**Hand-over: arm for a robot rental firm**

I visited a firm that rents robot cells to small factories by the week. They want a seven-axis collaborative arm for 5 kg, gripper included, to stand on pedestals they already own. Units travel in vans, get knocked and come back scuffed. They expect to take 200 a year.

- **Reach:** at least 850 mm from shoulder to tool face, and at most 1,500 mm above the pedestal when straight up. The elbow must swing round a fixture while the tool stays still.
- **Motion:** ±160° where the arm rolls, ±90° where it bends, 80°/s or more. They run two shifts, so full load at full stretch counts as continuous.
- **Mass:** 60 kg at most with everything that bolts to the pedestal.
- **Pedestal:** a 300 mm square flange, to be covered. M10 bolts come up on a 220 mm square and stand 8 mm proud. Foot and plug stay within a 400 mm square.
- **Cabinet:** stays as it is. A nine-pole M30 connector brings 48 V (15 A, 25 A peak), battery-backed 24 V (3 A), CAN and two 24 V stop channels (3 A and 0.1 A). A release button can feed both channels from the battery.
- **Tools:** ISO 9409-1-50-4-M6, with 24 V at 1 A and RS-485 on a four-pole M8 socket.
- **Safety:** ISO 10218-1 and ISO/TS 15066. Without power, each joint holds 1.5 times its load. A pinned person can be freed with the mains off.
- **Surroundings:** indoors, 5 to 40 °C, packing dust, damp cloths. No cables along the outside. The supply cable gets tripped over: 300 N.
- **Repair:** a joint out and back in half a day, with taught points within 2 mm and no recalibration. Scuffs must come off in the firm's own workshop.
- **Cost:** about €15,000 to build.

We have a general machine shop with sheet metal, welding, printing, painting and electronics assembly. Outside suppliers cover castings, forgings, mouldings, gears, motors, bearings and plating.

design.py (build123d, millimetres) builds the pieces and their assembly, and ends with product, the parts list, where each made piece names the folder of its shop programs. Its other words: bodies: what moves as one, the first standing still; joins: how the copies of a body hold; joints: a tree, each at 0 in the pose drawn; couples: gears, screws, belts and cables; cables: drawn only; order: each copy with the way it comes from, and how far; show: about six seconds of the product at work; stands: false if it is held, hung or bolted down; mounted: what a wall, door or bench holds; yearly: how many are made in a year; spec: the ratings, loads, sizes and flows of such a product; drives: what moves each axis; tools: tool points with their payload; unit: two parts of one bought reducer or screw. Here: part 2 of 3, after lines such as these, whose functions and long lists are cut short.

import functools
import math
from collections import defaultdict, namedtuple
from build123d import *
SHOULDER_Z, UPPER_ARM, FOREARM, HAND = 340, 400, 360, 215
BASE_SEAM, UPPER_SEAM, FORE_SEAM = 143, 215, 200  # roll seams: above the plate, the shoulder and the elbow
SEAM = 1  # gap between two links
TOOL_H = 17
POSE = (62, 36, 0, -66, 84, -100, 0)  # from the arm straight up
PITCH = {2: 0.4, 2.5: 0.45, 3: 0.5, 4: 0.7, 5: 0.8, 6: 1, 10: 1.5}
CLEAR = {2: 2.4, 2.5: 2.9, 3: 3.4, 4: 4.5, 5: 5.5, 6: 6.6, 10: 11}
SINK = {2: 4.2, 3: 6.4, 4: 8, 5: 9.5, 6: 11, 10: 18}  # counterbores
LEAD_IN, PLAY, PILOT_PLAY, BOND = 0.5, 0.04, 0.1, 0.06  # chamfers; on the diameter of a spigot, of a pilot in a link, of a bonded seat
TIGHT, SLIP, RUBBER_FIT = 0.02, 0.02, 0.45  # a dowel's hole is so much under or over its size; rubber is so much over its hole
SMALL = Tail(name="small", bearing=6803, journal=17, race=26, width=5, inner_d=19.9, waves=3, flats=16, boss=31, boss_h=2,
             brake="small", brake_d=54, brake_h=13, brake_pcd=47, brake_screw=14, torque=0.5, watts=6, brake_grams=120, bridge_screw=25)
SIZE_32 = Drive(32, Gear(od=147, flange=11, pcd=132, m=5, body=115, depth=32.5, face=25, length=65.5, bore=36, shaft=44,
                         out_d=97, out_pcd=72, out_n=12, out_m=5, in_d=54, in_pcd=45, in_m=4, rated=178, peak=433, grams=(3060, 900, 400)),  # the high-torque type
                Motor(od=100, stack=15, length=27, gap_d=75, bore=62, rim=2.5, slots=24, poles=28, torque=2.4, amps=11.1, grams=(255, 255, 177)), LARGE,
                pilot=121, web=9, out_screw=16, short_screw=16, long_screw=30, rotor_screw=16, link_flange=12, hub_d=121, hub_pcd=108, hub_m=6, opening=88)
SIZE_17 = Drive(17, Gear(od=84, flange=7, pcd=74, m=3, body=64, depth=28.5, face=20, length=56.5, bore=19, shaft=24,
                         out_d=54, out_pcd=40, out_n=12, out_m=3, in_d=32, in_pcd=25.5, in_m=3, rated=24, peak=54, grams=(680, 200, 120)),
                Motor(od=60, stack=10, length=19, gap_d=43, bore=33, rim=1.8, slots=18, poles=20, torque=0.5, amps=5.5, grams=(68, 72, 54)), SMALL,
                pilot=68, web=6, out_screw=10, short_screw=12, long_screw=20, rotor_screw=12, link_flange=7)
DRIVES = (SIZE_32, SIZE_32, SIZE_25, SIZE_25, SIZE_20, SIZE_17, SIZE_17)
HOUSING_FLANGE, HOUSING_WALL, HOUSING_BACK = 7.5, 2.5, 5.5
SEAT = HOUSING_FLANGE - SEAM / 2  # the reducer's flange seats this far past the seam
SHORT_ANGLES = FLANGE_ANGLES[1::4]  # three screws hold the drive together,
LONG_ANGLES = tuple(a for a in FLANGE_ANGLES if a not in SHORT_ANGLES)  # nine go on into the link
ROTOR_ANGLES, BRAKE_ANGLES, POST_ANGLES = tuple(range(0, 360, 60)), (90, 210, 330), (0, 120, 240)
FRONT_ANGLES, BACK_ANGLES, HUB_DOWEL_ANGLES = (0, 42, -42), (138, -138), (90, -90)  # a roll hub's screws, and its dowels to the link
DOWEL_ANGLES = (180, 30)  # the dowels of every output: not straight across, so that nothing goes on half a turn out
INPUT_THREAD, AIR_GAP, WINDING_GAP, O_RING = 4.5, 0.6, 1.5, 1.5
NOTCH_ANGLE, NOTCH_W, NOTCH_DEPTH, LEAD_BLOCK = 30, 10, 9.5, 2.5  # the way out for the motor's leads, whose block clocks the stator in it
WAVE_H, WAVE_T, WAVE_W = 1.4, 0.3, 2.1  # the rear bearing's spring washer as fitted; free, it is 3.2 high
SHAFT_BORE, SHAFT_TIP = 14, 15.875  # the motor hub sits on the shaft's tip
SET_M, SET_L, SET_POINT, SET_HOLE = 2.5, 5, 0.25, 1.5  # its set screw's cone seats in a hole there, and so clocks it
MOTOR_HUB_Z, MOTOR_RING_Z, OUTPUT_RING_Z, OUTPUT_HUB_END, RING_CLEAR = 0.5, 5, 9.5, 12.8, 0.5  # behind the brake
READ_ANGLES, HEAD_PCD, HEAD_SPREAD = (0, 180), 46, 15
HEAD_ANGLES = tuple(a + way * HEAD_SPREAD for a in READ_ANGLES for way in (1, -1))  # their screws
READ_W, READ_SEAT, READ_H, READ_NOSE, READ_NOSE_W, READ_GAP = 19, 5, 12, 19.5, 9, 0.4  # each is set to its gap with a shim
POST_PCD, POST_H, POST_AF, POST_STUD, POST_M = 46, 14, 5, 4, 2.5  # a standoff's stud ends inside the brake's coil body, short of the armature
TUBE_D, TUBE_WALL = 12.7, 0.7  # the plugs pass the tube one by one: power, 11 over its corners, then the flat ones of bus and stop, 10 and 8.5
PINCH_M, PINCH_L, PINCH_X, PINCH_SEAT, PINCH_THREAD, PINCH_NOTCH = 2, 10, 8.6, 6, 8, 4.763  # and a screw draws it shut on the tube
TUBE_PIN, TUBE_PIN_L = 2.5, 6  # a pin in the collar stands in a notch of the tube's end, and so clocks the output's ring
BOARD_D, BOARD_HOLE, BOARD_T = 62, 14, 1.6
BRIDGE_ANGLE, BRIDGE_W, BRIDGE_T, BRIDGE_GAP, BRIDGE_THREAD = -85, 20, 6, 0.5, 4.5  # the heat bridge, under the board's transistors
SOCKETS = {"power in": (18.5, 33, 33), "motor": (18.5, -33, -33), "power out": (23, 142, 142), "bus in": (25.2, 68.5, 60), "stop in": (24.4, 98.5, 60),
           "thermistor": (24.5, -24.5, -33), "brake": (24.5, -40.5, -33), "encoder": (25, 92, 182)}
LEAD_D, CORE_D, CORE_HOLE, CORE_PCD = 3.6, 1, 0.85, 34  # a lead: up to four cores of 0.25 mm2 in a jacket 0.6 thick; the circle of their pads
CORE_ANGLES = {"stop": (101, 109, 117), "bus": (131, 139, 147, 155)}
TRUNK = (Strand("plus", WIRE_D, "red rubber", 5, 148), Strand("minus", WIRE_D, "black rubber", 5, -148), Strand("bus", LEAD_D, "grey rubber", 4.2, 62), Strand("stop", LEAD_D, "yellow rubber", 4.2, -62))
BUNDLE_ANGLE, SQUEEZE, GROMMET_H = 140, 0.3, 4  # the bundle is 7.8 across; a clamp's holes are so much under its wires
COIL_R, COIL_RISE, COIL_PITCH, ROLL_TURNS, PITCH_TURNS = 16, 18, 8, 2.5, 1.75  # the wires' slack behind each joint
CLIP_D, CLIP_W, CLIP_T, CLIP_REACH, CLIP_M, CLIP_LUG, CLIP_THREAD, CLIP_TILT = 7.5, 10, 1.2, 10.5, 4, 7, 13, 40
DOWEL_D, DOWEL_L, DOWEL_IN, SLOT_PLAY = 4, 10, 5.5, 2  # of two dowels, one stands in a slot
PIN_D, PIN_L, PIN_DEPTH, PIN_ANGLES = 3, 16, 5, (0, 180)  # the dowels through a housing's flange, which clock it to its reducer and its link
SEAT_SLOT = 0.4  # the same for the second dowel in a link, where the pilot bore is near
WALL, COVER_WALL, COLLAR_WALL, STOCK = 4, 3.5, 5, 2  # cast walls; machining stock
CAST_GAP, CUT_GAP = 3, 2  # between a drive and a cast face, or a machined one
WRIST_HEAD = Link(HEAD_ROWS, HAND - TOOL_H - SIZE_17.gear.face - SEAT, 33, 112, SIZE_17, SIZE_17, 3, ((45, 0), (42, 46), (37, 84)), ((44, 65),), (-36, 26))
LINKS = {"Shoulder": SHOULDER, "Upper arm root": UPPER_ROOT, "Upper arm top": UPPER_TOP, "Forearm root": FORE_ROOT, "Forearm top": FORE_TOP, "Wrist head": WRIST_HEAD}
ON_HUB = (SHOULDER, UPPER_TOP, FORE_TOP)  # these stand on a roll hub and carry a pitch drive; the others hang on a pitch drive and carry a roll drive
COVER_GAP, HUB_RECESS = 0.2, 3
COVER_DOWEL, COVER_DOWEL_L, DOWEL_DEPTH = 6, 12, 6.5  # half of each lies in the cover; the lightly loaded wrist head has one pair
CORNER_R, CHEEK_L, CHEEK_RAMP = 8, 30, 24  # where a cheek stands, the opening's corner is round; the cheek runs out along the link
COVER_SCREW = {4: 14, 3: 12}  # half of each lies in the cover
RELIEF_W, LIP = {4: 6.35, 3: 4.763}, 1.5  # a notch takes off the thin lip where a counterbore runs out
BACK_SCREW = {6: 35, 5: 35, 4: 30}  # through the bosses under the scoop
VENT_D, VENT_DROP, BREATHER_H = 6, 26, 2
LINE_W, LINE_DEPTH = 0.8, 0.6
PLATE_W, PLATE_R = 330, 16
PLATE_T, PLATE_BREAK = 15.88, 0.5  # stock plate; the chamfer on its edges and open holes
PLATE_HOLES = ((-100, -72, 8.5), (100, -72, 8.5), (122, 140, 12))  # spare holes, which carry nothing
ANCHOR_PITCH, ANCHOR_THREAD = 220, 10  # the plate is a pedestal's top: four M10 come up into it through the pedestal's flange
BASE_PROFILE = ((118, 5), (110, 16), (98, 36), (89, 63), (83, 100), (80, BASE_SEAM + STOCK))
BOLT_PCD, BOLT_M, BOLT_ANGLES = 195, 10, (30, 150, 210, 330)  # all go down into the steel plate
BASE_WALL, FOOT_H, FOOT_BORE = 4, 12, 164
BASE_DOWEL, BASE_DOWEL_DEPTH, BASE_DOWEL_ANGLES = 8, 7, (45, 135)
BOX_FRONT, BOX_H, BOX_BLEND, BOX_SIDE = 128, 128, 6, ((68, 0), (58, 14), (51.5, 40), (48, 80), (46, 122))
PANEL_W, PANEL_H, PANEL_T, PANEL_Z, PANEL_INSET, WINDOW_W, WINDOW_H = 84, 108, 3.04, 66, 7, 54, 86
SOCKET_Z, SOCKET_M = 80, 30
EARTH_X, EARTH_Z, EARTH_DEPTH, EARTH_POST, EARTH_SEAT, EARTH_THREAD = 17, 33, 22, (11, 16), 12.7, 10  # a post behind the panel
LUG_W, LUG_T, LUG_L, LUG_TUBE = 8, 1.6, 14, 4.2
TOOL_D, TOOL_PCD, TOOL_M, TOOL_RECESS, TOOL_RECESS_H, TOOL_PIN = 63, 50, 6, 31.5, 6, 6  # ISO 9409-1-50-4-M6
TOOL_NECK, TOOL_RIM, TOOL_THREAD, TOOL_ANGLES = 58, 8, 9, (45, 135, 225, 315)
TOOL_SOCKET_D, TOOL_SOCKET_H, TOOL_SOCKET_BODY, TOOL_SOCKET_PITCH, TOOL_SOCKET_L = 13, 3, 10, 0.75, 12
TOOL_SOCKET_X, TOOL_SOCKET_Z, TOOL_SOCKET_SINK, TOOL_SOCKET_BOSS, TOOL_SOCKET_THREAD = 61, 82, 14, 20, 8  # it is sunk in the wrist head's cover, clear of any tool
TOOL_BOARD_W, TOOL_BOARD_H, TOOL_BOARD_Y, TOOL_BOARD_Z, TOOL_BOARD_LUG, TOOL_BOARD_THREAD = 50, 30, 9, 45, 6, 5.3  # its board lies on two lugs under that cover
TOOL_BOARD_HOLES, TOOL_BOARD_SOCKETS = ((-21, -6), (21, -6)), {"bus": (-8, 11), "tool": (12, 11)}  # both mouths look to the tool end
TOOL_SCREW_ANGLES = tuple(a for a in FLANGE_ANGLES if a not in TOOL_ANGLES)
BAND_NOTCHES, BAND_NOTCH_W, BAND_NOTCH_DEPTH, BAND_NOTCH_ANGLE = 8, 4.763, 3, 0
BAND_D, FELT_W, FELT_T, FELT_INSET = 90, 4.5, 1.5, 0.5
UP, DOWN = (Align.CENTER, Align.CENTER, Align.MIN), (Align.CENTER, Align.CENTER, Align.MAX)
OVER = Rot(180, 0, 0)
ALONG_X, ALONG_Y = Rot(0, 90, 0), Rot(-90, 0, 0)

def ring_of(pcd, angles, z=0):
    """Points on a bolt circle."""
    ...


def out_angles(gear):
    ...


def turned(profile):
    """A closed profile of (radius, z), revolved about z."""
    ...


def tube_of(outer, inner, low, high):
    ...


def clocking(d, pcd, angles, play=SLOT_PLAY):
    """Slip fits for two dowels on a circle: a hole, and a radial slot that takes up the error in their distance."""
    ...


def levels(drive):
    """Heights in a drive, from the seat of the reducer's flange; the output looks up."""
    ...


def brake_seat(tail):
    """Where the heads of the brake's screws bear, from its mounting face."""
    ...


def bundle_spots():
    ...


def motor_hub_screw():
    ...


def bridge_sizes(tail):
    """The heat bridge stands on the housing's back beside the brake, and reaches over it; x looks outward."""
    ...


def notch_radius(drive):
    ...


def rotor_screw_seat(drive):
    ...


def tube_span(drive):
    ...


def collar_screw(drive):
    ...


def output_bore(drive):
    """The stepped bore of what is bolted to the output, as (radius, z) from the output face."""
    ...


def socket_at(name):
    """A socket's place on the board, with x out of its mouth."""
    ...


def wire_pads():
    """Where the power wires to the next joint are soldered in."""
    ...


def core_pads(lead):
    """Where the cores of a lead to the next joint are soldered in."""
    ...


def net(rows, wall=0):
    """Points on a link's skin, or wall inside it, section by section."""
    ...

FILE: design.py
@functools.cache
def skin(rows, wall=0):
    """A link as one smooth solid through its sections; with wall, the room inside it."""
    flank = Face.make_surface_from_array_of_points(net(rows, wall), tol=0.03, min_deg=3)
    flanks = [flank, flank.mirror(Plane.XZ)]
    rims = [e for f in flanks for e in f.edges() if e.bounding_box().size.Y > 1]
    ends = [Face(Wire([e for e in rims if (e.bounding_box().size.X < 1) == upright])) for upright in (True, False)]
    return Solid(Shell(flanks + ends))


def barrel(link):
    return link.rows[0][1]


def sleeve(link):
    return link.rows[-1][2]


def hub_top(link):
    """Where a link that stands on a roll hub bears on it."""
    return link.length - SEAT - link.roll.gear.face - link.roll.web


def web_face(link):
    """Where a link that hangs on a pitch drive bears on its output."""
    return SEAT + link.pitch.gear.face


def back_seat(link):
    return hub_top(link) + link.roll.web - 1 - BACK_SCREW[link.roll.hub_m]


def cover_screws(link):
    """(y, z) of the cover's screws: pairs along the seam, and one at the far end."""
    return [(way * y, z) for y, z in link.screws for way in (1, -1)] + [(0, -link.screws[0][0])]


def outward(y):
    return Vector(0, math.copysign(1, y), 0) if y else Vector(0, 0, -1)


def relief_floor(link, y, z):
    """How far out along x the lip beside a cover's screw is still thick enough."""
    lip = Axis(Vector(0, y, z) + outward(y) * (SINK[link.m] / 2 + LIP), (1, 0, 0))
    return max([link.split + COVER_SCREW[link.m] / 2] + [math.floor(p.X) for p, _ in skin(link.rows).find_intersection_points(lip)])


def cover_dowels(link):
    return [(way * y, z) for y, z in link.dowels for way in (1, -1)]


def tool_board_screws():
    """(y, z) on the wrist head."""
    return [(TOOL_BOARD_Y + x, TOOL_BOARD_Z + y) for x, y in TOOL_BOARD_HOLES]


def crest(link, y, z):
    """How far the outside stands along x."""
    return round(max(p.X for p, _ in skin(link.rows).find_intersection_points(Axis((0, y, z), (1, 0, 0)))), 1)


def pitch_holes(link):
    """(y, z) of the holes round the pitch axis."""
    gear = link.pitch.gear
    return [(y, x) for x, y, _ in ring_of(gear.pcd, LONG_ANGLES)] if link in ON_HUB else [(y, -x) for x, y, _ in ring_of(gear.out_pcd, out_angles(gear))]


def pitch_dowels(link):
    """(y, z) of the dowels that clock a hanging link to its pitch drive's output."""
    return [(y, -x) for x, y, _ in ring_of(link.pitch.gear.out_pcd, DOWEL_ANGLES)]


def screw_tops(link):
    """How far the screws of the reducer's flange reach into a link that hangs on it."""
    return SEAT + link.pitch.gear.flange + link.pitch.gear.m


def clearing(link):
    """The bore (radius, from x, to x) that is cut round the pitch drive where the casting would come too near it, or None."""
    pitch = link.pitch
    if link in ON_HUB:
        cast, near, span = link.screws[0][0] - SINK[link.m] / 2 - 2.5, pitch.pilot / 2, (pitch.link_flange + SEAM, pitch.gear.depth - SEAT + 3.5 + CUT_GAP)
    else:
        cast, near, span = barrel(link) - COLLAR_WALL, pitch.gear.od / 2, (0, screw_tops(link))
    return (near + CUT_GAP, *span) if cast - near < CAST_GAP else None


def clearing_cut(link):
    radius, start, end = clearing(link)
    return ALONG_X * tube_of(2 * radius, 0, start, end)


def bosses(spots, radius, start, end):
    """Bosses along x, each with a web out to the wall."""
    with BuildPart(mode=Mode.PRIVATE) as part:
        with BuildSketch(Plane.YZ.offset(start)):
            for y, z in spots:
                with Locations((y + 12 * outward(y).Y, z + 12 * outward(y).Z)):
                    SlotCenterToCenter(24, 2 * radius, rotation=0 if y else 90)
        extrude(amount=end - start)
    return part.part.solids()


def link_bosses(link):
    """Screw and dowel bosses, through the seam between a link and its cover."""
    start = link.pitch.link_flange - 1 if link in ON_HUB else max(link.split - COVER_SCREW[link.m], screw_tops(link) + CAST_GAP)
    return [*bosses(cover_screws(link), SINK[link.m] / 2 + 2.5, start, 130), *bosses(cover_dowels(link), COVER_DOWEL, start, link.split + DOWEL_DEPTH + 5)]


def seam_edge(link, z):
    """Where the cover's seam meets the outside, on the side of +y."""
    return max((p for p, _ in skin(link.rows).find_intersection_points(Axis((link.split, 0, z), (0, 1, 0)))), key=lambda p: p.Y)


def rail_waist(link):
    """Half the room between the rails."""
    return round(seam_edge(link, 0.9 * barrel(link)).Y) - link.rail


def rails(link):
    """They fill the throat's sides up to the seam, from the drive's flange to the hub's floor, so that the link bears the arm even with its cover off."""
    gear, low, y = link.pitch.gear, link.dowels[0][1], link.screws[1][0]
    waist, floor = rail_waist(link), link.pitch.link_flange / 2
    with BuildPart(mode=Mode.PRIVATE) as part:
        with BuildSketch(Plane.YZ.offset(floor)):
            Polygon((waist, low), (100, low), (100, link.cover_end), (y, link.cover_end), (y, link.dowels[1][1]), (waist, barrel(link) + 5), align=None)
            mirror(about=Plane.YZ)
            Circle(gear.pcd / 2 + gear.m, mode=Mode.SUBTRACT)
        extrude(amount=link.split + STOCK - floor)
    return part.part.solids()


def cheeks(link):
    """Each is flat inside, and so fades into the round wall on both sides of the corner."""
    middle = link.cover_end - CORNER_R / 2
    corner = seam_edge(link, middle)
    r, half = round(math.hypot(corner.X, corner.Y)), CHEEK_L / 2
    with BuildPart(mode=Mode.PRIVATE) as part:
        with BuildSketch(Plane((0, 0, middle), (corner.X, corner.Y, 0), (corner.Y, -corner.X, 0))):
            Polygon((r - link.cheek, -half), (r + link.cheek, -half - 2 * CHEEK_RAMP), (r + link.cheek, half + 2 * CHEEK_RAMP), (r - link.cheek, half), align=None)
        extrude(amount=r, both=True)
    return [part.part, part.part.mirror(Plane.XZ)]


def drive_flange(drive, radius):
    """A cast flange for a drive's housing, with stock; its face lies on z = 0 and the link below. Its skirt stiffens the throat."""
    bore, t = drive.pilot / 2 - STOCK, drive.link_flange
    skirt = [(radius + 24, -2), (radius, -t - 5), (radius - 2, -t - 5), (radius - 7, -t)] if radius - bore > 16 else [(radius + 24, -t)]
    return turned([(bore, 10), (radius + 24, 10), *skirt, (bore, -t)])


@functools.cache
def link_room(link):
    """The cored room in a link: all inside its wall but the flanges and bosses."""
    with BuildPart() as room:
        add(skin(link.rows, WALL))
        if link in ON_HUB:
            roll = link.roll
            add(Pos(SEAM / 2, 0, 0) * Rot(0, -90, 0) * drive_flange(link.pitch, barrel(link)), mode=Mode.SUBTRACT)
            low, high, rim = link.cover_end - STOCK, hub_top(link) + HUB_RECESS, roll.hub_d / 2 - STOCK
            r, floor = sleeve(link), high - HUB_RECESS + STOCK
            add(turned([(roll.opening / 2, low), (r - 9, low), (r + 2, low - 7), (r + 2, high + 7), (r - 9, high), (rim, high), (rim, floor), (roll.opening / 2, floor)]), mode=Mode.SUBTRACT)
            with Locations(*ring_of(roll.hub_pcd, BACK_ANGLES, link.cover_end)):
                Cylinder(SINK[roll.hub_m] / 2 + 2.5, link.cover_end - barrel(link), align=DOWN, mode=Mode.SUBTRACT)
        else:
            gear, face, r = link.pitch.gear, web_face(link), barrel(link)
            hole, pad, bore = gear.shaft / 2 - 1 - STOCK, gear.out_pcd / 2 + gear.out_m + 2, clearing(link)[0] - STOCK if clearing(link) else r - COLLAR_WALL
            add(ALONG_X * turned([(bore, -10), (r, -10), (r, face + 4), (pad + 7, face + 4), (pad, link.split + STOCK), (hole, link.split + STOCK), (hole, face - STOCK), (bore - 3, face - STOCK), (bore, face - STOCK - 3)]), mode=Mode.SUBTRACT)
            add(Pos(0, 0, link.length - SEAM / 2) * drive_flange(link.roll, sleeve(link) + 1), mode=Mode.SUBTRACT)
        for side in rails(link) if link.rail else cheeks(link) if link.cheek else ():
            add(side, mode=Mode.SUBTRACT)
        add(link_bosses(link), mode=Mode.SUBTRACT)
        add(bosses([link.clip], CLIP_M + 0.5, link.split - CLIP_LUG, link.split + STOCK), mode=Mode.SUBTRACT)
        if link is WRIST_HEAD:
            with Locations(*[Pos(link.split + STOCK, y, z) * ALONG_X for y, z in tool_board_screws()]):
                Cylinder(TOOL_BOARD_LUG / 2, link.pitch.web, align=DOWN, mode=Mode.SUBTRACT)
    return room.part


@functools.cache
def cover_room(link):
    with BuildPart() as room:
        add(skin(link.rows, COVER_WALL))
        add(link_bosses(link), mode=Mode.SUBTRACT)
        if link is WRIST_HEAD:
            with Locations(Pos(TOOL_SOCKET_X - TOOL_SOCKET_THREAD, 0, TOOL_SOCKET_Z) * ALONG_X):
                Cylinder(TOOL_SOCKET_BOSS / 2, 40, align=UP, mode=Mode.SUBTRACT)
    return room.part


def seat_cut(drive, radius):
    """What is machined away at a drive's seat: the face on z = 0 and the pilot bore."""
    bore = drive.pilot / 2
    return turned([(0, 8), (radius + 2, 8), (radius + 2, 0), (bore + LEAD_IN, 0), (bore, -LEAD_IN), (bore, -drive.link_flange - 0.5), (0, -drive.link_flange - 0.5)])


def opening(link, gap=0):
    """What is cut from a link for its cover, or, with a gap at its end, what the cover fills."""
    with BuildPart(mode=Mode.PRIVATE) as part:
        with BuildSketch(Plane.XZ) as side:
            with Locations((link.split, link.cover_end - gap)):
                Rectangle(200, 300, align=(Align.MIN, Align.MAX))
            if link.cheek:
                fillet(side.vertices().group_by(Axis.Y)[-1].sort_by(Axis.X)[0], CORNER_R)
        extrude(amount=100, both=True)
    return part.part


def make_link(link):
    pitch, roll, half = link.pitch, link.roll, COVER_SCREW[link.m] / 2
    with BuildPart() as part:
        add(skin(link.rows))
        add(link_room(link), mode=Mode.SUBTRACT)
        add(opening(link), mode=Mode.SUBTRACT)
        if link in ON_HUB:
            add(Pos(SEAM / 2, 0, 0) * Rot(0, -90, 0) * seat_cut(pitch, barrel(link)), mode=Mode.SUBTRACT)
            with Locations(*[Pos(SEAM / 2, y, z) * Rot(0, -90, 0) for y, z in pitch_holes(link)]):
                Hole(pitch.gear.m / 2, pitch.link_flange + 2)
            extrude(Pos(SEAM / 2, 0, 0) * Rot(0, -90, 0) * clocking(PIN_D, pitch.gear.pcd, PIN_ANGLES, SEAT_SLOT), amount=-PIN_DEPTH, mode=Mode.SUBTRACT)
            end, top, rim = link.length - SEAM / 2, hub_top(link), roll.hub_d / 2
            with Locations((0, 0, end)):
                Cylinder(sleeve(link) + 2, 8, align=UP, mode=Mode.SUBTRACT)
            add(turned([(0, top), (rim, top), (rim, top + HUB_RECESS - LEAD_IN), (rim + LEAD_IN, top + HUB_RECESS), (0, top + HUB_RECESS)]), mode=Mode.SUBTRACT)
            with Locations(*ring_of(roll.hub_pcd, FRONT_ANGLES, top)):
                Hole(CLEAR[roll.hub_m] / 2, top - link.cover_end)
            extrude(Pos(0, 0, top) * clocking(DOWEL_D, roll.hub_pcd, HUB_DOWEL_ANGLES), amount=link.cover_end - STOCK - top, mode=Mode.SUBTRACT)
            with Locations(*[Pos(p) * OVER for p in ring_of(roll.hub_pcd, BACK_ANGLES, barrel(link))]):
                CounterBoreHole(CLEAR[roll.hub_m] / 2, SINK[roll.hub_m] / 2, back_seat(link) - barrel(link), top - barrel(link))
        else:
            face, spot = web_face(link), pitch.gear.body / 2 + 1.5
            with Locations(Pos(SEAM / 2, 0, 0) * ALONG_X):
                Cylinder(barrel(link) + 2, 8, align=DOWN, mode=Mode.SUBTRACT)
            bore = output_bore(pitch)
            add(Pos(face, 0, 0) * ALONG_X * turned([(0, -4), (spot, -4), (spot, 0), *bore, (bore[-1][0], pitch.web), (0, pitch.web)]), mode=Mode.SUBTRACT)
            with Locations(*[Pos(link.split, y, z) * ALONG_X for y, z in pitch_holes(link)]):
                Hole(CLEAR[pitch.gear.out_m] / 2, pitch.web)
            with Locations(*[Pos(link.split, y, z) * ALONG_X for y, z in pitch_dowels(link)]):
                Hole((DOWEL_D - TIGHT) / 2, pitch.web)
            add(Pos(0, 0, link.length - SEAM / 2) * seat_cut(roll, sleeve(link)), mode=Mode.SUBTRACT)
            with Locations(*ring_of(roll.gear.pcd, LONG_ANGLES, link.length - SEAM / 2)):
                Hole(roll.gear.m / 2, roll.link_flange + 2)
            extrude(Pos(0, 0, link.length - SEAM / 2) * clocking(PIN_D, roll.gear.pcd, PIN_ANGLES, SEAT_SLOT), amount=-PIN_DEPTH, mode=Mode.SUBTRACT)
        if clearing(link):
            add(clearing_cut(link), mode=Mode.SUBTRACT)
        if link.line:
            add(tube_of(2 * sleeve(link) + 4, 2 * (sleeve(link) - LINE_DEPTH), link.length - link.line - LINE_W, link.length - link.line), mode=Mode.SUBTRACT)
        with Locations(Pos(link.split, *link.clip) * ALONG_X):
            Hole(CLIP_M / 2, CLIP_THREAD)
        if link is WRIST_HEAD:
            with Locations(*[Pos(link.split, y, z) * ALONG_X for y, z in tool_board_screws()]):
                Hole(POST_M / 2, TOOL_BOARD_THREAD)
        with Locations(*[Pos(link.split, y, z) * ALONG_X for y, z in cover_screws(link)]):
            Hole(link.m / 2, half + 2 * PITCH[link.m])
        with Locations(*[Pos(link.split, y, z) * ALONG_X for y, z in cover_dowels(link)]):
            Hole((COVER_DOWEL - TIGHT) / 2, DOWEL_DEPTH)
    return part.part


def hole_and_slot(d, *spots):
    """For each two dowels in a line along x: the slot takes up the error in their distance."""
    with BuildSketch(mode=Mode.PRIVATE) as pair:
        with Locations(*spots[::2]):
            Circle((d + SLIP) / 2)
        with Locations(*spots[1::2]):
            SlotCenterToCenter(SLOT_PLAY, d + SLIP)
    return pair.sketch


def make_cover(link):
    half = COVER_SCREW[link.m] / 2
    with BuildPart() as cover:
        add(skin(link.rows))
        add(cover_room(link), mode=Mode.SUBTRACT)
        add(opening(link, COVER_GAP), mode=Mode.INTERSECT)
        with Locations(*[Pos(130, y, z) * ALONG_X for y, z in cover_screws(link)]):
            CounterBoreHole(CLEAR[link.m] / 2, SINK[link.m] / 2, 130 - link.split - half)
        for y, z in cover_screws(link):
            with BuildSketch(Plane(Vector(relief_floor(link, y, z), y, z) + outward(y) * 8, outward(y), (1, 0, 0))):
                Rectangle(16, RELIEF_W[link.m])
            extrude(amount=60, mode=Mode.SUBTRACT)
        extrude(Plane.YZ.offset(link.split) * hole_and_slot(COVER_DOWEL, *cover_dowels(link)), amount=DOWEL_DEPTH, mode=Mode.SUBTRACT)
        if link in ON_HUB:
            if clearing(link):
                add(clearing_cut(link), mode=Mode.SUBTRACT)
            with Locations(Pos(link.split, 0, link.cover_end - VENT_DROP) * ALONG_X):
                Cylinder(VENT_D / 2, 100, align=UP, mode=Mode.SUBTRACT)
        if link is WRIST_HEAD:
            with Locations(Pos(TOOL_SOCKET_X, 0, TOOL_SOCKET_Z) * ALONG_X):
                Cylinder(TOOL_SOCKET_SINK / 2, 40, align=UP, mode=Mode.SUBTRACT)
                Hole(TOOL_SOCKET_BODY / 2, TOOL_SOCKET_L)
    return cover.part


def make_seam_ring(diameter):
    """Soft black felt that keeps dust out of the gap between two links. It is drawn free: the turning link squeezes it by a third."""
    return tube_of(diameter - 2 * FELT_INSET, diameter - 2 * FELT_INSET - 2 * FELT_W, 0, FELT_T)


# ---- Base, plate and tool end
def bell(wall, low):
    """The base's round body, or the room wall inside it."""
    outline = [(r - wall * (1.4 if z < 40 else 1), z) for r, z in BASE_PROFILE]
    (foot, rise), (neck, top) = outline[0], outline[-1]
    with BuildPart(mode=Mode.PRIVATE) as part:
        with BuildSketch(Plane.XZ):
            with BuildLine():
                Spline(*outline)
                Polyline((neck, top), (0, top), (0, low), (foot + (rise - low) * 0.03, low), (foot, rise))
            make_face()
        revolve(axis=Axis.Z)
    return part.part


def connector_box(wall, low, front):
    """The box for the connector, flared at its foot, or the room wall inside it."""
    side = [(x - wall, z) for x, z in BOX_SIDE]
    corner, top = side[-1], BOX_H - wall
    with BuildPart(mode=Mode.PRIVATE) as part:
        with BuildSketch(Plane.XZ.offset(FOOT_BORE / 4)):
            with BuildLine():
                flank = Spline(*side)
                TangentArc(corner, (corner[0] - (top - corner[1]), top), tangent=flank % 1)
                Polyline((corner[0] - (top - corner[1]), top), (0, top))
                Polyline((0, low), (side[0][0] + 0.2, low), side[0])
                mirror(about=Plane.YZ)
            make_face()
        extrude(amount=front - FOOT_BORE / 4)
    return part.part


def panel_screws():
    """(x, z) of the panel's screws."""
    return [(a * (PANEL_W / 2 - PANEL_INSET), PANEL_Z + b * (PANEL_H / 2 - PANEL_INSET)) for a in (1, -1) for b in (1, -1)]


def base_outside():
    with BuildPart() as outside:
        add(bell(0, -STOCK))
        add(connector_box(0, -STOCK, BOX_FRONT + STOCK))
        fillet([e for e in outside.edges(Select.NEW) if e.bounding_box().max.Z > 0], BOX_BLEND)
    return outside.part


def base_room():
    with BuildPart() as room:
        add(bell(BASE_WALL, -STOCK))
        add(connector_box(BASE_WALL, -STOCK, BOX_FRONT - 8))
        add(tube_of(300, FOOT_BORE, -10, FOOT_H), mode=Mode.SUBTRACT)
        add(Pos(0, 0, BASE_SEAM - SEAM / 2) * drive_flange(SIZE_32, BASE_PROFILE[-1][0] + 1), mode=Mode.SUBTRACT)
        with Locations(*ring_of(BOLT_PCD, BOLT_ANGLES)):
            Cylinder(SINK[BOLT_M] / 2 + 4, 100, align=UP, mode=Mode.SUBTRACT)
        with BuildSketch():
            with Locations((EARTH_X, EARTH_DEPTH - BOX_FRONT - STOCK + EARTH_POST[1] / 2)):
                RectangleRounded(*EARTH_POST, 2)
        extrude(amount=EARTH_Z + LUG_W, mode=Mode.SUBTRACT)
        with BuildSketch(Plane.XZ.offset(BOX_FRONT + STOCK)):
            with Locations((0, PANEL_Z)):
                RectangleRounded(WINDOW_W, WINDOW_H, 8)
        extrude(amount=-12)
    return room.part


def make_base():
    top = BASE_SEAM - SEAM / 2
    with BuildPart() as base:
        add(base_outside())
        add(base_room(), mode=Mode.SUBTRACT)
        split(bisect_by=Plane.XY)
        split(bisect_by=Plane.XZ.offset(BOX_FRONT), keep=Keep.BOTTOM)
        add(Pos(0, 0, top) * seat_cut(SIZE_32, BASE_PROFILE[-1][0]), mode=Mode.SUBTRACT)
        with Locations(*ring_of(SIZE_32.gear.pcd, [a - 90 for a in LONG_ANGLES], top)):
            Hole(SIZE_32.gear.m / 2, SIZE_32.link_flange + 2)
        extrude(Pos(0, 0, top) * clocking(PIN_D, SIZE_32.gear.pcd, [a - 90 for a in PIN_ANGLES], SEAT_SLOT), amount=-PIN_DEPTH, mode=Mode.SUBTRACT)
        with Locations(*ring_of(BOLT_PCD, BOLT_ANGLES, top)):
            CounterBoreHole(CLEAR[BOLT_M] / 2, SINK[BOLT_M] / 2, top - FOOT_H)
        extrude(hole_and_slot(BASE_DOWEL, *ring_of(BOLT_PCD, BASE_DOWEL_ANGLES)), amount=BASE_DOWEL_DEPTH, mode=Mode.SUBTRACT)
        with Locations(*[Pos(x, -BOX_FRONT, z) * Rot(90, 0, 0) for x, z in panel_screws()]):
            Hole(2, 8)
        with BuildSketch(Plane.XZ.offset(BOX_FRONT - EARTH_DEPTH)):  # a bare seat for the earth lug
            with Locations((EARTH_X, EARTH_Z + LUG_W)):
                SlotCenterToCenter(2 * LUG_W, EARTH_SEAT, rotation=90)
        extrude(amount=2 * STOCK, mode=Mode.SUBTRACT)
        with Locations(Pos(EARTH_X, EARTH_DEPTH - BOX_FRONT, EARTH_Z) * Rot(90, 0, 0)):
            Hole(2, EARTH_THREAD)
    return base.part


def make_mounting_plate():
    with BuildPart() as plate:
        with BuildSketch():
            RectangleRounded(PLATE_W, PLATE_W, PLATE_R)
        extrude(amount=PLATE_T)
        chamfer(plate.edges().filter_by(Plane.XY), PLATE_BREAK)
        with Locations(*ring_of(BOLT_PCD, BOLT_ANGLES)):
            Hole(BOLT_M / 2)
        with Locations(*ring_of(BOLT_PCD, BASE_DOWEL_ANGLES)):
            Hole((BASE_DOWEL - TIGHT) / 2)
        for x, y, d in PLATE_HOLES:
            with Locations((x, y, PLATE_T)):
                CounterSinkHole(d / 2, d / 2 + PLATE_BREAK, counter_sink_angle=90)
        with GridLocations(ANCHOR_PITCH, ANCHOR_PITCH, 2, 2):
            Cylinder(BOLT_M / 2, ANCHOR_THREAD, align=UP, mode=Mode.SUBTRACT)
    return plate.part


def make_connector_panel():
    with BuildPart() as panel:
        with BuildSketch():
            RectangleRounded(PANEL_W, PANEL_H, 4)
            with Locations(*[(x, z - PANEL_Z) for x, z in panel_screws()]):
                Circle(CLEAR[4] / 2, mode=Mode.SUBTRACT)
            with Locations((0, SOCKET_Z - PANEL_Z)):
                Circle(SOCKET_M / 2 + 0.2, mode=Mode.SUBTRACT)
        extrude(amount=PANEL_T)
    return panel.part


def make_arm_socket():
    """Panel socket with its flange on z = 0 and its thread below."""
    return turned([(0, -16), (11, -16), (11, -12), (SOCKET_M / 2, -12), (SOCKET_M / 2, 0), (20, 0), (20, 3), (16.5, 3), (16.5, 18), (13, 18), (13, 6), (0, 6)])


def make_socket_nut():
    with BuildPart() as nut:
        with BuildSketch():
            RegularPolygon(18, 6, major_radius=False)
            Circle(SOCKET_M / 2, mode=Mode.SUBTRACT)
        extrude(amount=5)
    return nut.part


def make_arm_plug():
    # Its coupling nut turns on its keyed body; they are drawn as one
    with BuildPart() as plug:
        add(turned([(0, 6), (12.9, 6), (12.9, 18.1), (16.5, 18.1), (16.5, 7), (19, 7), (20, 8), (20, 22), (19, 23), (16, 23), (16, 32), (17.5, 33), (17.5, 42), (15, 46), (0, 46)]))
        with Locations((0, 0, 15)):
            with PolarLocations(20.4, 18):  # grip of the coupling nut
                Cylinder(1.2, 12, mode=Mode.SUBTRACT)
    return plug.part


def band_profile():
    bore, high, c = (SIZE_17.gear.od + 0.1) / 2, HOUSING_FLANGE + SIZE_17.gear.flange, LEAD_IN
    return [(BAND_D / 2, 0), (BAND_D / 2, high - 1), (BAND_D / 2 - 1, high)], [(bore + c, 0), (bore, c), (bore, high)]


def make_head_band():
    outside, inside = band_profile()
    with BuildPart() as band:
        add(turned(outside + inside[::-1]))
        with Locations((0, 0, outside[-1][1])):
            with PolarLocations(BAND_D / 2, BAND_NOTCHES, BAND_NOTCH_ANGLE):
                Box(2 * BAND_NOTCH_W, BAND_NOTCH_W, BAND_NOTCH_DEPTH, align=DOWN, mode=Mode.SUBTRACT)
    return band.part


def tool_profile():
    rim, neck, recess, bore, c = TOOL_D / 2 - 0.01, TOOL_NECK / 2, TOOL_RECESS / 2, output_bore(SIZE_17), LEAD_IN
    outside = [(neck - c, 0), (neck, c), (neck, TOOL_H - TOOL_RIM), (rim - c, TOOL_H - TOOL_RIM), (rim, TOOL_H - TOOL_RIM + c), (rim, TOOL_H - 1), (rim - 1, TOOL_H)]
    return outside, bore + [(bore[-1][0], TOOL_H - TOOL_RECESS_H), (recess, TOOL_H - TOOL_RECESS_H), (recess, TOOL_H - c), (recess + c, TOOL_H)]


def make_tool_flange():
    gear = SIZE_17.gear
    outside, inside = tool_profile()
    with BuildPart() as flange:
        add(turned(outside + inside[::-1]))
        with Locations(*ring_of(gear.out_pcd, TOOL_SCREW_ANGLES, TOOL_H)):
            CounterBoreHole(CLEAR[gear.out_m] / 2, SINK[gear.out_m] / 2, TOOL_H - SIZE_17.web)
        with Locations(*ring_of(TOOL_PCD, TOOL_ANGLES, TOOL_H)):
            Hole(TOOL_M / 2, TOOL_THREAD)
        with Locations(*ring_of(TOOL_PCD, [0], TOOL_H)):
            Hole(TOOL_PIN / 2, 7)
        with Locations(*[Pos(p) * OVER for p in ring_of(gear.out_pcd, DOWEL_ANGLES)]):
            Hole((DOWEL_D - TIGHT) / 2, DOWEL_IN)
    return flange.part


# ---- Where everything stands
FOOT = Pos(0, 0, PLATE_T)
AXIS_1 = FOOT * Pos(0, 0, SHOULDER_Z) * Rot(0, 0, POSE[0])
AXIS_2 = AXIS_1 * Rot(POSE[1], 0, 0)
AXIS_3 = AXIS_2 * Pos(0, 0, UPPER_ARM) * Rot(0, 0, POSE[2])
AXIS_4 = AXIS_3 * Rot(POSE[3], 0, 0)
AXIS_5 = AXIS_4 * Pos(0, 0, FOREARM) * Rot(0, 0, POSE[4])
AXIS_6 = AXIS_5 * Rot(POSE[5], 0, 0)
HANGING = Rot(0, 180, 0)
LINK_AT = dict(zip(LINKS, (AXIS_1 * HANGING, AXIS_2, AXIS_3 * HANGING, AXIS_4, AXIS_5 * HANGING, AXIS_6)))
BODIES = ("base", "shoulder", "upper arm root", "upper arm top", "forearm root", "forearm top", "wrist head", "tool flange")

# Each drive's seat on the link that carries it, x toward the neck or the cover; and the same place on the link that it turns.
FIXED = (FOOT * Pos(0, 0, BASE_SEAM + SEAT) * Rot(0, 0, -90), AXIS_1 * ALONG_X * Pos(0, 0, SEAT), AXIS_2 * Pos(0, 0, UPPER_SEAM + SEAT), AXIS_3 * ALONG_X * Pos(0, 0, SEAT),
         AXIS_4 * Pos(0, 0, FORE_SEAM + SEAT), AXIS_5 * ALONG_X * Pos(0, 0, SEAT), AXIS_6 * Pos(0, 0, WRIST_HEAD.length + SEAT))
TURNED = tuple(seat * Rot(0, 0, angle + extra) for seat, angle, extra in zip(FIXED, POSE, (270, 0, 180, 0, 180, 0, 0)))
BOARD_AT = tuple(seat * Pos(0, 0, levels(drive).board) * OVER for seat, drive in zip(FIXED, DRIVES))
MOUTH_AT = tuple(seat * Pos(0, 0, tube_span(drive)[1]) for seat, drive in zip(TURNED, DRIVES))  # where the wires leave each tube
CLIP_AT = tuple(LINK_AT[name] * Pos(link.split, *link.clip) * ALONG_X * Rot(0, 0, -90 - CLIP_TILT * (link in ON_HUB)) * Pos(-CLIP_REACH, 0) for name, link in LINKS.items())
TOOL_POINT = AXIS_6 * Pos(0, 0, HAND)
PANEL_AT = FOOT * Pos(0, -BOX_FRONT, PANEL_Z) * Rot(90, 0, 0)
SOCKET_AT = PANEL_AT * Pos(0, SOCKET_Z - PANEL_Z, PANEL_T)
TOOL_SOCKET_AT = AXIS_6 * Pos(TOOL_SOCKET_X, 0, TOOL_SOCKET_Z) * ALONG_X
TOOL_BOARD_AT = AXIS_6 * Pos(WRIST_HEAD.split, TOOL_BOARD_Y, TOOL_BOARD_Z) * Plane.YZ.location
EARTH_AT = PANEL_AT * Pos(EARTH_X, EARTH_Z - PANEL_Z, -EARTH_DEPTH) * Rot(0, 0, 90)

PLACES, MEMBERS, JOINS, CABLES = defaultdict(list), defaultdict(list), [], []


def point(frame, *xyz):
    return [round(v, 4) for v in (frame * Pos(*xyz)).position]


def heading(frame, *xyz):
    return [round(v, 6) for v in ((frame * Pos(*xyz)).position - frame.position).normalized()]


def fit(piece, body, *places):
    """Stands copies of a piece on a body, and gives their names."""
    names = []
    for place in places:
        PLACES[piece].append(place)
        names.append(f"{piece}-{len(PLACES[piece])}")
    MEMBERS[body] += names
    return names


def screws(m, length, body, frame, spots, turn=Rot()):
    return fit(f"Screw M{m}x{length}", body, *[frame * Pos(p) * turn for p in spots])


def step(names, frame, way, travel):
    """Copies go in along a frame's z, from its upper (1) or lower (-1) side."""
    return {"put": names, "from": heading(frame, 0, 0, way), "travel": travel}


def group(name, *steps):
    return {"group": name, "steps": list(steps)}


def fit_drive(k):
    """Stands the drive of axis k + 1, and gives the steps that build it on the bench, with its parts by name."""
    drive, fixed, moved, still, link, rotor = DRIVES[k], FIXED[k], TURNED[k], BODIES[k], BODIES[k + 1], f"rotor {k + 1}"
    gear, tail, size, at, n = drive.gear, drive.tail, drive.size, levels(drive), k + 1
    back, rear = fixed * Pos(0, 0, at.back) * OVER, fixed * Pos(0, 0, at.brake_back) * OVER
    case, output, wave = fit(f"Reducer {size} housing", still, fixed), fit(f"Reducer {size} output", link, moved), fit(f"Reducer {size} input", rotor, fixed)
    shaft, magnets = fit(f"Rotor shaft {size}", rotor, fixed), fit(f"Motor rotor {size}", rotor, fixed)
    housing, core, winding = fit(f"Drive housing {size}", still, fixed), fit(f"Stator core {size}", still, fixed), fit(f"Stator winding {size}", still, fixed)
    bearing = fixed * Pos(0, 0, at.wall - tail.width)
    inner, outer = fit(f"Bearing {tail.bearing} inner ring", rotor, bearing), fit(f"Bearing {tail.bearing} outer ring", still, bearing)
    washer = fit(f"Wave washer {tail.name}", still, bearing * Pos(0, 0, -WAVE_H))
    o_ring = fit(f"O-ring {size}", still, fixed * Pos(0, 0, -O_RING))
    pins = fit(f"Dowel {PIN_D}x{PIN_L}", still, *[fixed * Pos(p) for p in ring_of(gear.pcd, PIN_ANGLES, -(HOUSING_FLANGE + PIN_L) / 2)])
    thin = rear * Pos(0, 0, MOTOR_RING_Z)
    motor_hub, motor_ring, thin_outer = fit("Motor hub", rotor, rear), fit("Motor encoder ring", rotor, thin), fit("Bearing 6702 outer ring", rotor, thin)
    output_hub, output_ring, thin_inner = fit("Output hub", link, rear), fit("Output encoder ring", link, rear * Pos(0, 0, OUTPUT_RING_Z)), fit("Bearing 6702 inner ring", link, thin)
    collar, tube = fit(f"Tube collar {size}", link, moved), fit(f"Cable tube {size}", link, moved)
    on_shaft = rear * Pos((SHAFT_TIP - SLIP - SET_HOLE + SET_POINT) / 2 + SET_L, 0, motor_hub_screw()) * ALONG_X
    on_tube = moved * Pos(0, 0, collar_screw(drive)) * ALONG_Y
    tube_pin = fit(f"Dowel {TUBE_PIN}x{TUBE_PIN_L}", link, on_tube * Pos(0, 0, TUBE_D / 2 - TUBE_WALL))
    side, bridge_size = back * Rot(0, 0, BRIDGE_ANGLE), bridge_sizes(tail)
    bridge, pad = fit(f"Heat bridge {tail.name}", still, side), fit("Gap pad", still, side * Pos(0, 0, bridge_size.top))
    board, clamps = fit("Drive board", still, BOARD_AT[k]), fit("Cable clamp", still, BOARD_AT[k]) if k < len(LINKS) else []
    mouth = fit("Guard ring" if clamps else "Tube plug", link, MOUTH_AT[k] * OVER)
    rotor_screws = screws(gear.in_m, drive.rotor_screw, rotor, fixed, ring_of(gear.in_pcd, ROTOR_ANGLES, rotor_screw_seat(drive)), OVER)
    brake_screws = screws(3, tail.brake_screw, still, fixed, ring_of(tail.brake_pcd, BRAKE_ANGLES, at.back - brake_seat(tail)), OVER)
    JOINS.extend([screw, *nut, "glue"] for locked, nut in ((rotor_screws, wave), (brake_screws, housing)) for screw in locked)  # thread locker
    bonded = ((magnets, shaft), (core, housing), (collar, output), (motor_ring, motor_hub), (thin_outer, motor_hub),
              (output_ring, output_hub), (tube, output_hub), (thin_inner, output_hub), (pad, bridge))
    pressed = (inner, shaft), *(([pin], housing) for pin in pins), (tube_pin, collar)
    JOINS.extend([*a, *b, how] for pairs, how in ((bonded, "glue"), (pressed, "press")) for a, b in pairs)
    JOINS.extend(([*washer, *housing, "clamp"], [*collar, *tube, "clamp"], [*mouth, *tube, "press"], *([clamp, *board, "snap"] for clamp in clamps)))
    steps = [group(f"rotor {n}", {"put": shaft}, step(magnets, fixed, 1, 30)),
             group(f"stator {n}", {"put": housing}, step(pins, fixed, 1, 20), step(core + winding, fixed, 1, 80), step(o_ring, fixed, 1, 10), step(washer, fixed, 1, 90)),
             group(f"motor hub {n}", {"put": motor_hub}, step(thin_inner + thin_outer, fixed, -1, 10), step(motor_ring, fixed, -1, 10)),
             group(f"tube {n}", {"put": output_hub}, step(output_ring, fixed, 1, 10), step([f"@motor hub {n}"], fixed, 1, 10), step(tube, fixed, 1, 20)),
             group(f"collar {n}", {"put": collar}, step(tube_pin, on_tube, 1, 25)),
             group(f"drive {n}", {"put": case + output + wave}, step([f"@rotor {n}"], fixed, -1, 20), step(rotor_screws, fixed, -1, 70),
                   step(inner + outer, fixed, -1, 40), step([f"@collar {n}"], fixed, 1, 15), step([f"@stator {n}"], fixed, -1, 100),
                   step(screws(gear.m, drive.short_screw, still, fixed, ring_of(gear.pcd, SHORT_ANGLES, gear.flange)), fixed, 1, 40),
                   step(fit(f"Brake {tail.brake}", still, back) + fit(f"Brake disc {tail.brake}", rotor, back), fixed, -1, 30), step(brake_screws, fixed, -1, 30),
                   step([f"@tube {n}"], fixed, -1, 145), step(fit("Set screw", rotor, on_shaft), on_shaft, 1, 10),
                   step(screws(PINCH_M, PINCH_L, link, on_tube, [(PINCH_X, 0, PINCH_SEAT)]), on_tube, 1, 30),
                   step(fit("Standoff", still, *[rear * Pos(p) for p in ring_of(POST_PCD, POST_ANGLES)]), fixed, -1, 20),
                   step(fit("Encoder read head", still, *[rear * Rot(0, 0, a) for a in READ_ANGLES]), fixed, -1, 15), step(screws(2, 8, still, rear, ring_of(HEAD_PCD, HEAD_ANGLES, READ_SEAT)), fixed, -1, 20),
                   step(bridge, fixed, -1, 35), step(screws(3, tail.bridge_screw, still, side * Pos(0, 0, bridge_size.seat), bridge_size.holes), fixed, -1, 40), step(pad, fixed, -1, 10),
                   step(board, fixed, -1, 10), step(screws(POST_M, 6, still, rear, ring_of(POST_PCD, POST_ANGLES, POST_H + BOARD_T)), fixed, -1, 10),
                   step(mouth, fixed, 1, 20), *(step([clamp], fixed, -1, 10) for clamp in clamps))]
    return steps, {"case": case, "output": output, "wave": wave, "core": core, "magnets": magnets, "housing": housing}


def fit_base(base, seating):
    """The base takes its drive and its panel on the bench, where the leads are plugged in through the open foot. Then it goes onto the plate."""
    plate, panel = fit("Mounting plate", "base", Pos()), fit("Connector panel", "base", PANEL_AT)
    dowels = fit(f"Dowel {BASE_DOWEL}x20", "base", *[FOOT * Pos(p) for p in ring_of(BOLT_PCD, BASE_DOWEL_ANGLES, -14)])
    JOINS.extend([dowel, *plate, "press"] for dowel in dowels)
    return [group("panel", {"put": panel}, step(fit("Arm socket", "base", SOCKET_AT), PANEL_AT, 1, 25), step(fit("Socket nut", "base", SOCKET_AT * Pos(0, 0, -PANEL_T - 5)), PANEL_AT, -1, 20)),
            group("foot", {"put": base}, *seating, step(fit("Earth lug", "base", EARTH_AT), PANEL_AT, 1, 40), step(screws(4, 10, "base", EARTH_AT, [(0, 0, LUG_T)]), PANEL_AT, 1, 45),
                  step(["@panel"], PANEL_AT, 1, 30), step(screws(4, 10, "base", PANEL_AT, [(x, z - PANEL_Z, PANEL_T) for x, z in panel_screws()]), PANEL_AT, 1, 15)),
            {"put": plate}, step(dowels, FOOT, 1, 25), step(["@foot"], FOOT, 1, 20), step(screws(BOLT_M, 25, "base", FOOT, ring_of(BOLT_PCD, BOLT_ANGLES, FOOT_H)), FOOT, 1, 150)]


def fit_arm():
    """Stands the whole robot from the plate up, and gives its order of assembly and its drives' parts."""
    order, covers, parts, carrier = [], [], [], fit("Base", "base", FOOT)
    for k, (drive, fixed, moved) in enumerate(zip(DRIVES, FIXED, TURNED)):
        gear, still, body = drive.gear, BODIES[k], BODIES[k + 1]
        bench, own = fit_drive(k)
        parts.append(own)
        seating = [step([f"@drive {k + 1}"], fixed, 1, 130), step(screws(gear.m, drive.long_screw, still, fixed, ring_of(gear.pcd, LONG_ANGLES, gear.flange)), fixed, 1, 50)]
        order += bench + (seating if k else fit_base(carrier, seating))
        face, flange = moved * Pos(0, 0, gear.face), fixed * Pos(0, 0, -HOUSING_FLANGE)
        output_dowels = fit(f"Dowel {DOWEL_D}x{DOWEL_L}", body, *[face * Pos(p) for p in ring_of(gear.out_pcd, DOWEL_ANGLES, -DOWEL_L / 2)])
        if k == len(LINKS):
            band, tool = fit("Head band", still, flange), fit("Tool flange", body, face)
            JOINS.extend(([*band, *own["housing"], "glue"], *([dowel, *tool, "press"] for dowel in output_dowels)))
            order += [step(band, fixed, 1, 40), group("flange", {"put": tool}, step(output_dowels, fixed, -1, 15)), step(["@flange"], fixed, 1, 20),
                      step(screws(gear.out_m, drive.out_screw, body, face, ring_of(gear.out_pcd, TOOL_SCREW_ANGLES, drive.web)), fixed, 1, 25)]
            break
        name, link = list(LINKS.items())[k]
        frame, across = LINK_AT[name], LINK_AT[name] * ALONG_X
        felt = fit(f"Seam ring {2 * (sleeve(link) if link in ON_HUB else barrel(link))}", still, flange)
        JOINS.append([*felt, *carrier, "glue"])
        carrier = fit(f"{name} link", body, frame)
        output_screws = step(screws(gear.out_m, drive.out_screw, body, face, ring_of(gear.out_pcd, out_angles(gear), drive.web)), fixed, 1, 25)
        dowels = fit(f"Dowel {COVER_DOWEL}x{COVER_DOWEL_L}", body, *[frame * Pos(link.split - COVER_DOWEL_L / 2, y, z) * ALONG_X for y, z in cover_dowels(link)])
        JOINS.extend([dowel, *carrier, "press"] for dowel in dowels)
        dowelled = {"put": carrier}, step(dowels, across, 1, 15)
        order.append(step(felt, fixed, 1, 45))
        if link in ON_HUB:
            hub, m = fit(f"Roll hub {drive.size}", body, face), drive.hub_m
            hub_dowels = fit(f"Dowel {DOWEL_D}x{DOWEL_L}", body, *[face * Pos(p) for p in ring_of(drive.hub_pcd, HUB_DOWEL_ANGLES, drive.web - DOWEL_L / 2)])
            JOINS.extend([dowel, *hub, "press"] for dowel in output_dowels + hub_dowels)
            order += [group(f"hub {k + 1}", {"put": hub}, step(hub_dowels, fixed, 1, 15), step(output_dowels, fixed, -1, 15)), step([f"@hub {k + 1}"], fixed, 1, 20), output_screws,
                      group(f"link {k + 1}", *dowelled), step([f"@link {k + 1}"], fixed, 1, 60),
                      step(screws(m, 16 if m == 6 else 12, body, frame, ring_of(drive.hub_pcd, FRONT_ANGLES, link.cover_end), OVER), fixed, 1, 240),
                      step(screws(m, BACK_SCREW[m], body, frame, ring_of(drive.hub_pcd, BACK_ANGLES, back_seat(link)), OVER), fixed, 1, 220)]
        else:
            JOINS.extend([dowel, *carrier, "press"] for dowel in output_dowels)
            order += [group(f"link {k + 1}", *dowelled, step(output_dowels, fixed, -1, 45)), step([f"@link {k + 1}"], fixed, 1, 130), output_screws]
        length, cover, vent = COVER_SCREW[link.m], fit(f"{name} cover", body, frame), link.cover_end - VENT_DROP
        if link is WRIST_HEAD:
            covers += [step(fit("Tool board", body, TOOL_BOARD_AT), across, 1, 25), step(screws(POST_M, 6, body, TOOL_BOARD_AT * Pos(0, 0, BOARD_T), TOOL_BOARD_HOLES), across, 1, 25),
                       group("head cover", {"put": cover}, step(fit("Tool socket", body, TOOL_SOCKET_AT), across, 1, 30))]
            cover = ["@head cover"]
        covers += [step(fit("Wire clip", body, CLIP_AT[k]), across, 1, 15), step(screws(CLIP_M, 10, body, CLIP_AT[k], [(CLIP_REACH, 0, 2 * CLIP_T)]), across, 1, 15),
                   step(cover, across, 1, 90),
                   step(screws(link.m, length, body, frame, [(link.split + length / 2, y, z) for y, z in cover_screws(link)], ALONG_X), across, 1, 100)]
        if link in ON_HUB:
            breather = fit("Breather", body, frame * Pos(crest(link, 0.1, vent) - 1, 0, vent) * ALONG_X)
            JOINS.append([*breather, *cover, "glue"])
            covers.append(step(breather, across, 1, 10))
    order += [*covers, step(fit("Arm plug", "base", SOCKET_AT), PANEL_AT, 1, 25)]
    return order, parts


ORDER, PARTS = fit_arm()

# ---- Wiring
# Four rails come from the cabinet through the arm socket. A green-yellow wire earths the base from it; the arm holds no mains.
#   48 V, 15 A (25 A at peak) for the motors, behind a slow fuse, two stop contactors in series and a braking resistor.
#   24 V, 3 A, backed by a battery and never cut by a stop: it keeps each board's gate driver, 5 V and 3.3 V alive (0.8 A in all), and gives the tool 1 A.
#   RUN_A, 24 V from a 5 A supply behind a 3 A fuse, the stop relay's first channel: the only supply of the brakes' coils, and the enable of every gate driver.
#     Two coils take 0.38 A and five 0.25 A: 2.0 A, or 2.3 A when cold and at 5 % over voltage.
#   RUN_B, 24 V, 0.1 A, its second channel: it holds on a second switch under each coil, and lets each gate driver's bridges conduct.
# A red and a black wire of 1.5 mm2 carry the 48 V and the return from board to board: from J3, where they are soldered, to a plug in the next J1.
# A grey lead goes with them from J9 to a plug in the next J4, with the CAN bus and the 24 V; a yellow one from J10 to the next J5, with RUN_A, an earthed guard and RUN_B.
# Their cores and contacts bear 3 A. The live 24 V shares no lead or plug with the stop channels; in the cabinet's cable each channel has an earthed screen.
# From the last drive only the grey lead goes on, to the tool board, which ends the bus. The tool's socket gets 24 V through that board's fuse, switch and current limit, and an RS-485 line of its own.
# The wires are held in the board's clamp, where the jackets end, and in the next link's clip. Between them they lie free in the cable tube and in a coil, which winds and unwinds as the joint turns.
# At each of the seven axes: the motor's three wires (5.5 to 11.1 A, 24 A at peak) go to J2 and its bridge Q1 to Q6; its thermistor to J6;
# the brake to J7, its fuse F1 and its switches Q7 and Q8; the two read heads, in a chain (5 V, 0.24 A), to J8. There is no fan: the heat bridge leads the board's heat into the housing.
# The stop button, on the cabinet's pendant, has the motors slow the arm; then the contactors open and both channels drop. Either alone closes every brake and shuts off every bridge.
# At each start the cabinet raises each channel alone and all boards read both back, so that a bridged or stuck channel stops the next run.
# To free a person, the arm is guided by hand under power. With no 48 V, a hold-to-run button on the cabinet gives both channels from the battery with the contactors open:
# each gate driver, alive on the 24 V, shorts its motor, and only then can the chosen brake lift. The joint yields as through a dashpot, some 4 degrees a second under its full load.
# The encoders count on through a stop, and each board stores on which side of its range the joint stands.
# The leads to J6, J7 and J8 are plugged in on the bench and lie inside the pilot's diameter. The motor's leads lie folded over the board while the drive
# goes through its bore; they and the trunk are plugged in afterwards, where the cover is open.
# A pitch joint's board is changed under its cover, with the arm upright and braked. A roll joint's comes out with its drive, which its dowels put back at zero;
# the first can also be reached through the foot, once the arm is lifted off its plate.
# The plugs on the leads' ends are not drawn
PLUG_MOUTH, PLUG_Z, SMALL_MOUTH, SMALL_Z, TINY_Z = 13.1, BOARD_T + 2.6, 3, 2.1, 1.5
FLAT_MOUTH, FLAT_Z, BEND = 4, BOARD_T + 2, 3.2  # a bend's radius, in diameters
TOOL_LOOP = (((37, -6, 72), (0, -0.5, -0.9)), ((50, -9, 53), (1, 0, -0.8)), ((62, 6, 40), (0, 1, 0)), ((60, 21, 60), (0, 0, 1)), ((48, 21, 72), (-1, 0, 0)))  # in the wrist head


def via(k, frame, spot, way):
    """A point of a cable on body k."""
    return [BODIES[k], point(frame, *spot), heading(frame, *way)]


def toward(k, name):
    return BOARD_AT[k] * socket_at(name)


def arrival(k, wire):
    """The last bend of a strand of the trunk, and its socket on board k."""
    lead = wire.name in CORE_ANGLES
    frame, r = toward(k, f"{wire.name} in" if lead else "power in"), BEND * wire.d
    x, y, z = (FLAT_MOUTH, 0, FLAT_Z) if lead else (PLUG_MOUTH, math.copysign(2.5, wire.angle), PLUG_Z)
    if k % 2 == 0 and k:  # a roll drive's board is met from behind
        bend = via(k, frame, *(((x + r + 1, -5, z + r + 1), (0.1, 0.7, -1)) if wire.name == "stop" else ((x + r, y, z + r), (0, 0, -1))))
    elif lead:
        bend = via(k, frame, (x + 19, -7, z - 6), (-0.7, 0.7, 0.7))
    else:
        bend = via(k, frame, (x + 18, y, z - 7), (-1, 0, 0.9))
    return [bend, via(k, frame, (x, y, z), (-1, 0, 0)), *[via(k, frame, (2, y, z), (-1, 0, 0))] * (not lead)]


def arch(k, pad, mouth, bend):
    """A wire from its pad on board k, over and down to the clamp."""
    pad, way, up = Vector(pad), Vector(mouth) - Vector(pad), Vector(0, 0, 1)
    start = pad + up * 2 * BOARD_T
    crown = [(start + up * bend + way * share, way) for share in (bend / way.length, 1 - bend / way.length)]
    return [via(k, BOARD_AT[k], *p) for p in ((pad + up * BOARD_T, up), (start, up), *crown, (start + way, -up))]


def core_ends(lead, spot):
    """Each core's pad, and its place in the end of a jacket that stands at a spot."""
    pads, middle = core_pads(lead), sum(CORE_ANGLES[lead]) / len(CORE_ANGLES[lead])
    return zip(pads, [Vector(spot) + Vector(p) for p in ring_of(1.5 * CORE_D, [middle - 180 + 360 * (n + 0.5) / len(pads) for n in range(len(pads))])])


def cores(k):
    """The leads' cores, from their pads on board k to the jackets' ends in the clamp."""
    return [{"d": CORE_D, "finish": wire.finish, "through": arch(k, pad, end, BEND * CORE_D)}
            for wire, spot in zip(TRUNK, bundle_spots()) if wire.name in CORE_ANGLES for pad, end in core_ends(wire.name, spot)]


def coil(k):
    """The middle of the bundle as (place, way), from the mouth of tube k round its coil and through its clip."""
    name, link = list(LINKS.items())[k]
    side, turns, along = (-1, ROLL_TURNS, OVER) if link in ON_HUB else (1, PITCH_TURNS, ALONG_X)
    frame, end = Location(MOUTH_AT[k].position, (LINK_AT[name] * along).orientation), round(360 * turns)
    spine = [(frame, (0, 0, -GROMMET_H), (0, 0, 1))]
    for angle in (0, 15, *range(45, end + 1, 45)):
        a = math.radians(angle)
        short = max(COIL_RISE - COIL_R * a, 0)  # of the end of the bend out of the tube
        rise = math.sqrt(COIL_RISE ** 2 - short ** 2)
        spine.append((frame, (COIL_R * (1 - math.cos(a)), side * COIL_R * math.sin(a), rise + COIL_PITCH * angle / 360),
                      (rise * math.sin(a), side * rise * math.cos(a), short + rise * COIL_PITCH / (math.tau * COIL_R))))
    if link not in ON_HUB:  # back from the coil's top to the web
        spine.append((LINK_AT[name], (link.split + COIL_RISE + 4, (link.clip[0] + CLIP_REACH - COIL_R) / 2 - 3, 2), (-1, -0.3, 0.1)))
    spine += [(CLIP_AT[k], (0, side * y, CLIP_D / 2 + CLIP_T), (0, -side, 0)) for y in (CLIP_W / 2, -CLIP_W / 2)]
    spine.append((LINK_AT[name] * Pos(link.split, *link.clip), *(((13, 1, -27), (0.9, 0.2, -1)) if link in ON_HUB else ((5, 13, 27), (0, 0.2, 1)))))
    return [(Vector(point(frame, *spot)), Vector(heading(frame, *way))) for frame, spot, way in spine]


def departure(k, wire):
    """A strand of the trunk from board k through the cable tube, and on in the bundle as far as the next link's clip."""
    n = TRUNK.index(wire)
    x, y, _ = spot = bundle_spots()[n]
    points = [via(k, BOARD_AT[k], (x, y, 2 * BOARD_T), (0, 0, -1))] if wire.name in CORE_ANGLES else arch(k, wire_pads()[n], spot, BEND * wire.d)
    points.append(via(k, BOARD_AT[k], (x, y, -GROMMET_H), (0, 0, -1)))
    aside, before = Vector(heading(BOARD_AT[k], *spot)), Vector(heading(BOARD_AT[k], 0, 0, -1))
    for place, way in coil(k):  # the bundle bends without twisting
        aside, before = aside - (before + way) * (aside.dot(way) / (1 + before.dot(way))), way
        points.append(via(k + 1, Pos(), place + aside * wire.pcd / 2, way))
    return points


def tool_leads():
    """The bus lead from the last drive to the tool board, and the socket's lead, whose loop lets the cover be lifted and unplugged."""
    k, pads = len(LINKS), core_pads("bus")
    jacket, way = (sum(map(Vector, pads), Vector()) / len(pads) + Vector(12, -5, BOARD_T + 6)), (1, -0.3, 0)
    bus, tool = (via(k, TOOL_BOARD_AT, (x, y + FLAT_MOUTH, FLAT_Z), (0, -1, 0)) for x, y in TOOL_BOARD_SOCKETS.values())
    fan = [{"d": CORE_D, "finish": "grey rubber", "through": [via(k, BOARD_AT[k], (x, y, BOARD_T), (0, 0, 1)), via(k, BOARD_AT[k], jacket + Vector(0, u, v), way)]}
           for (x, y, _), (u, v, _) in zip(pads, ring_of(1.5 * CORE_D, (-45, 45, 135, 225)))]
    loop = [via(k, TOOL_SOCKET_AT, (0, 0, -TOOL_SOCKET_L), (0, 0, -1)), *(via(k, AXIS_6, *p) for p in TOOL_LOOP), tool]
    return [*fan, {"d": LEAD_D, "finish": "grey rubber", "through": [via(k, BOARD_AT[k], jacket, way), via(k, BOARD_AT[k], (POST_PCD / 2, 0, 12), (1, -0.2, 0.6)), bus]},
            {"d": LEAD_D, "finish": "black rubber", "through": loop}]


def joint_leads(k):
    """The leads of one drive's motor, thermistor, brake and encoders."""
    drive, at = DRIVES[k], levels(DRIVES[k])
    notch, r, wide, rim = BOARD_AT[k] * Rot(0, 0, -NOTCH_ANGLE), notch_radius(drive), max(drive.motor.od / 2 + 2, 41), drive.tail.brake_d / 2
    source, back = at.board - at.wall - WINDING_GAP + LEAD_BLOCK, at.board - at.back
    motor, heat, brake, encoder = (toward(k, name) for name in ("motor", "thermistor", "brake", "encoder"))
    leads = [(2, finish, [via(k, notch, (r + 0.5, 2.1 * side - 0.9, source), (0.6, 0, 1)), via(k, notch, (r + 7, 2.1 * side - 0.9, back + 5), (0.6, 0, 1)),
                          via(k, motor, (wide - SOCKETS["motor"][0], 3.5 * side, PLUG_Z - 9), (0, 0, 1)), *(via(k, motor, (x, 3.5 * side, PLUG_Z), (-1, 0, 0)) for x in (PLUG_MOUTH, 2))])
             for side, finish in ((1, "yellow rubber"), (0, "blue rubber"), (-1, "green rubber"))]
    out = max(rim + 2 - SOCKETS["thermistor"][0], SMALL_MOUTH + 5)
    leads.append((1.2, "white rubber", [via(k, notch, (r + 0.5, 3.2, source), (0.6 * (r < rim), 0, 1)), via(k, heat, (out, 0, -TINY_Z - 6), (0, 0, 1)), via(k, heat, (SMALL_MOUTH, 0, -TINY_Z), (-1, 0, 0))]))
    leads.append((1.4, "black rubber", [via(k, brake, (rim - SOCKETS["brake"][0] - 1, 0, -POST_H), (1.2 * (drive.tail is SMALL), 0, 1)), via(k, brake, (SMALL_MOUTH + 5.3, 0, -SMALL_Z - 5), (0, 0, 1)),
                                        via(k, brake, (SMALL_MOUTH, 0, -SMALL_Z), (-1, 0, 0))]))
    leads.append((1.2, "grey rubber", [via(k, BOARD_AT[k], (-HEAD_PCD / 2, READ_W / 2, READ_SEAT - 1 - POST_H), (0, 1, 0.3)), via(k, BOARD_AT[k] * Rot(0, 0, POST_ANGLES[1]), (POST_PCD / 2 + POST_AF, 0, -3), (0, -1, 0.2)),
                                       via(k, encoder, (SMALL_MOUTH, 0, -TINY_Z), (-1, 0, 0))]))
    low, past = TINY_Z - POST_H, POST_PCD / 2 + POST_AF
    leads.append((1.2, "grey rubber", [via(k, BOARD_AT[k], *p) for p in (((HEAD_PCD / 2, READ_W / 2, low), (0, 1, 0)), ((0, past, low), (-1, 0, 0)), ((-HEAD_PCD / 2, READ_W / 2, low), (0, -1, 0)))]))
    return [{"d": d, "finish": finish, "through": points} for d, finish, points in leads]
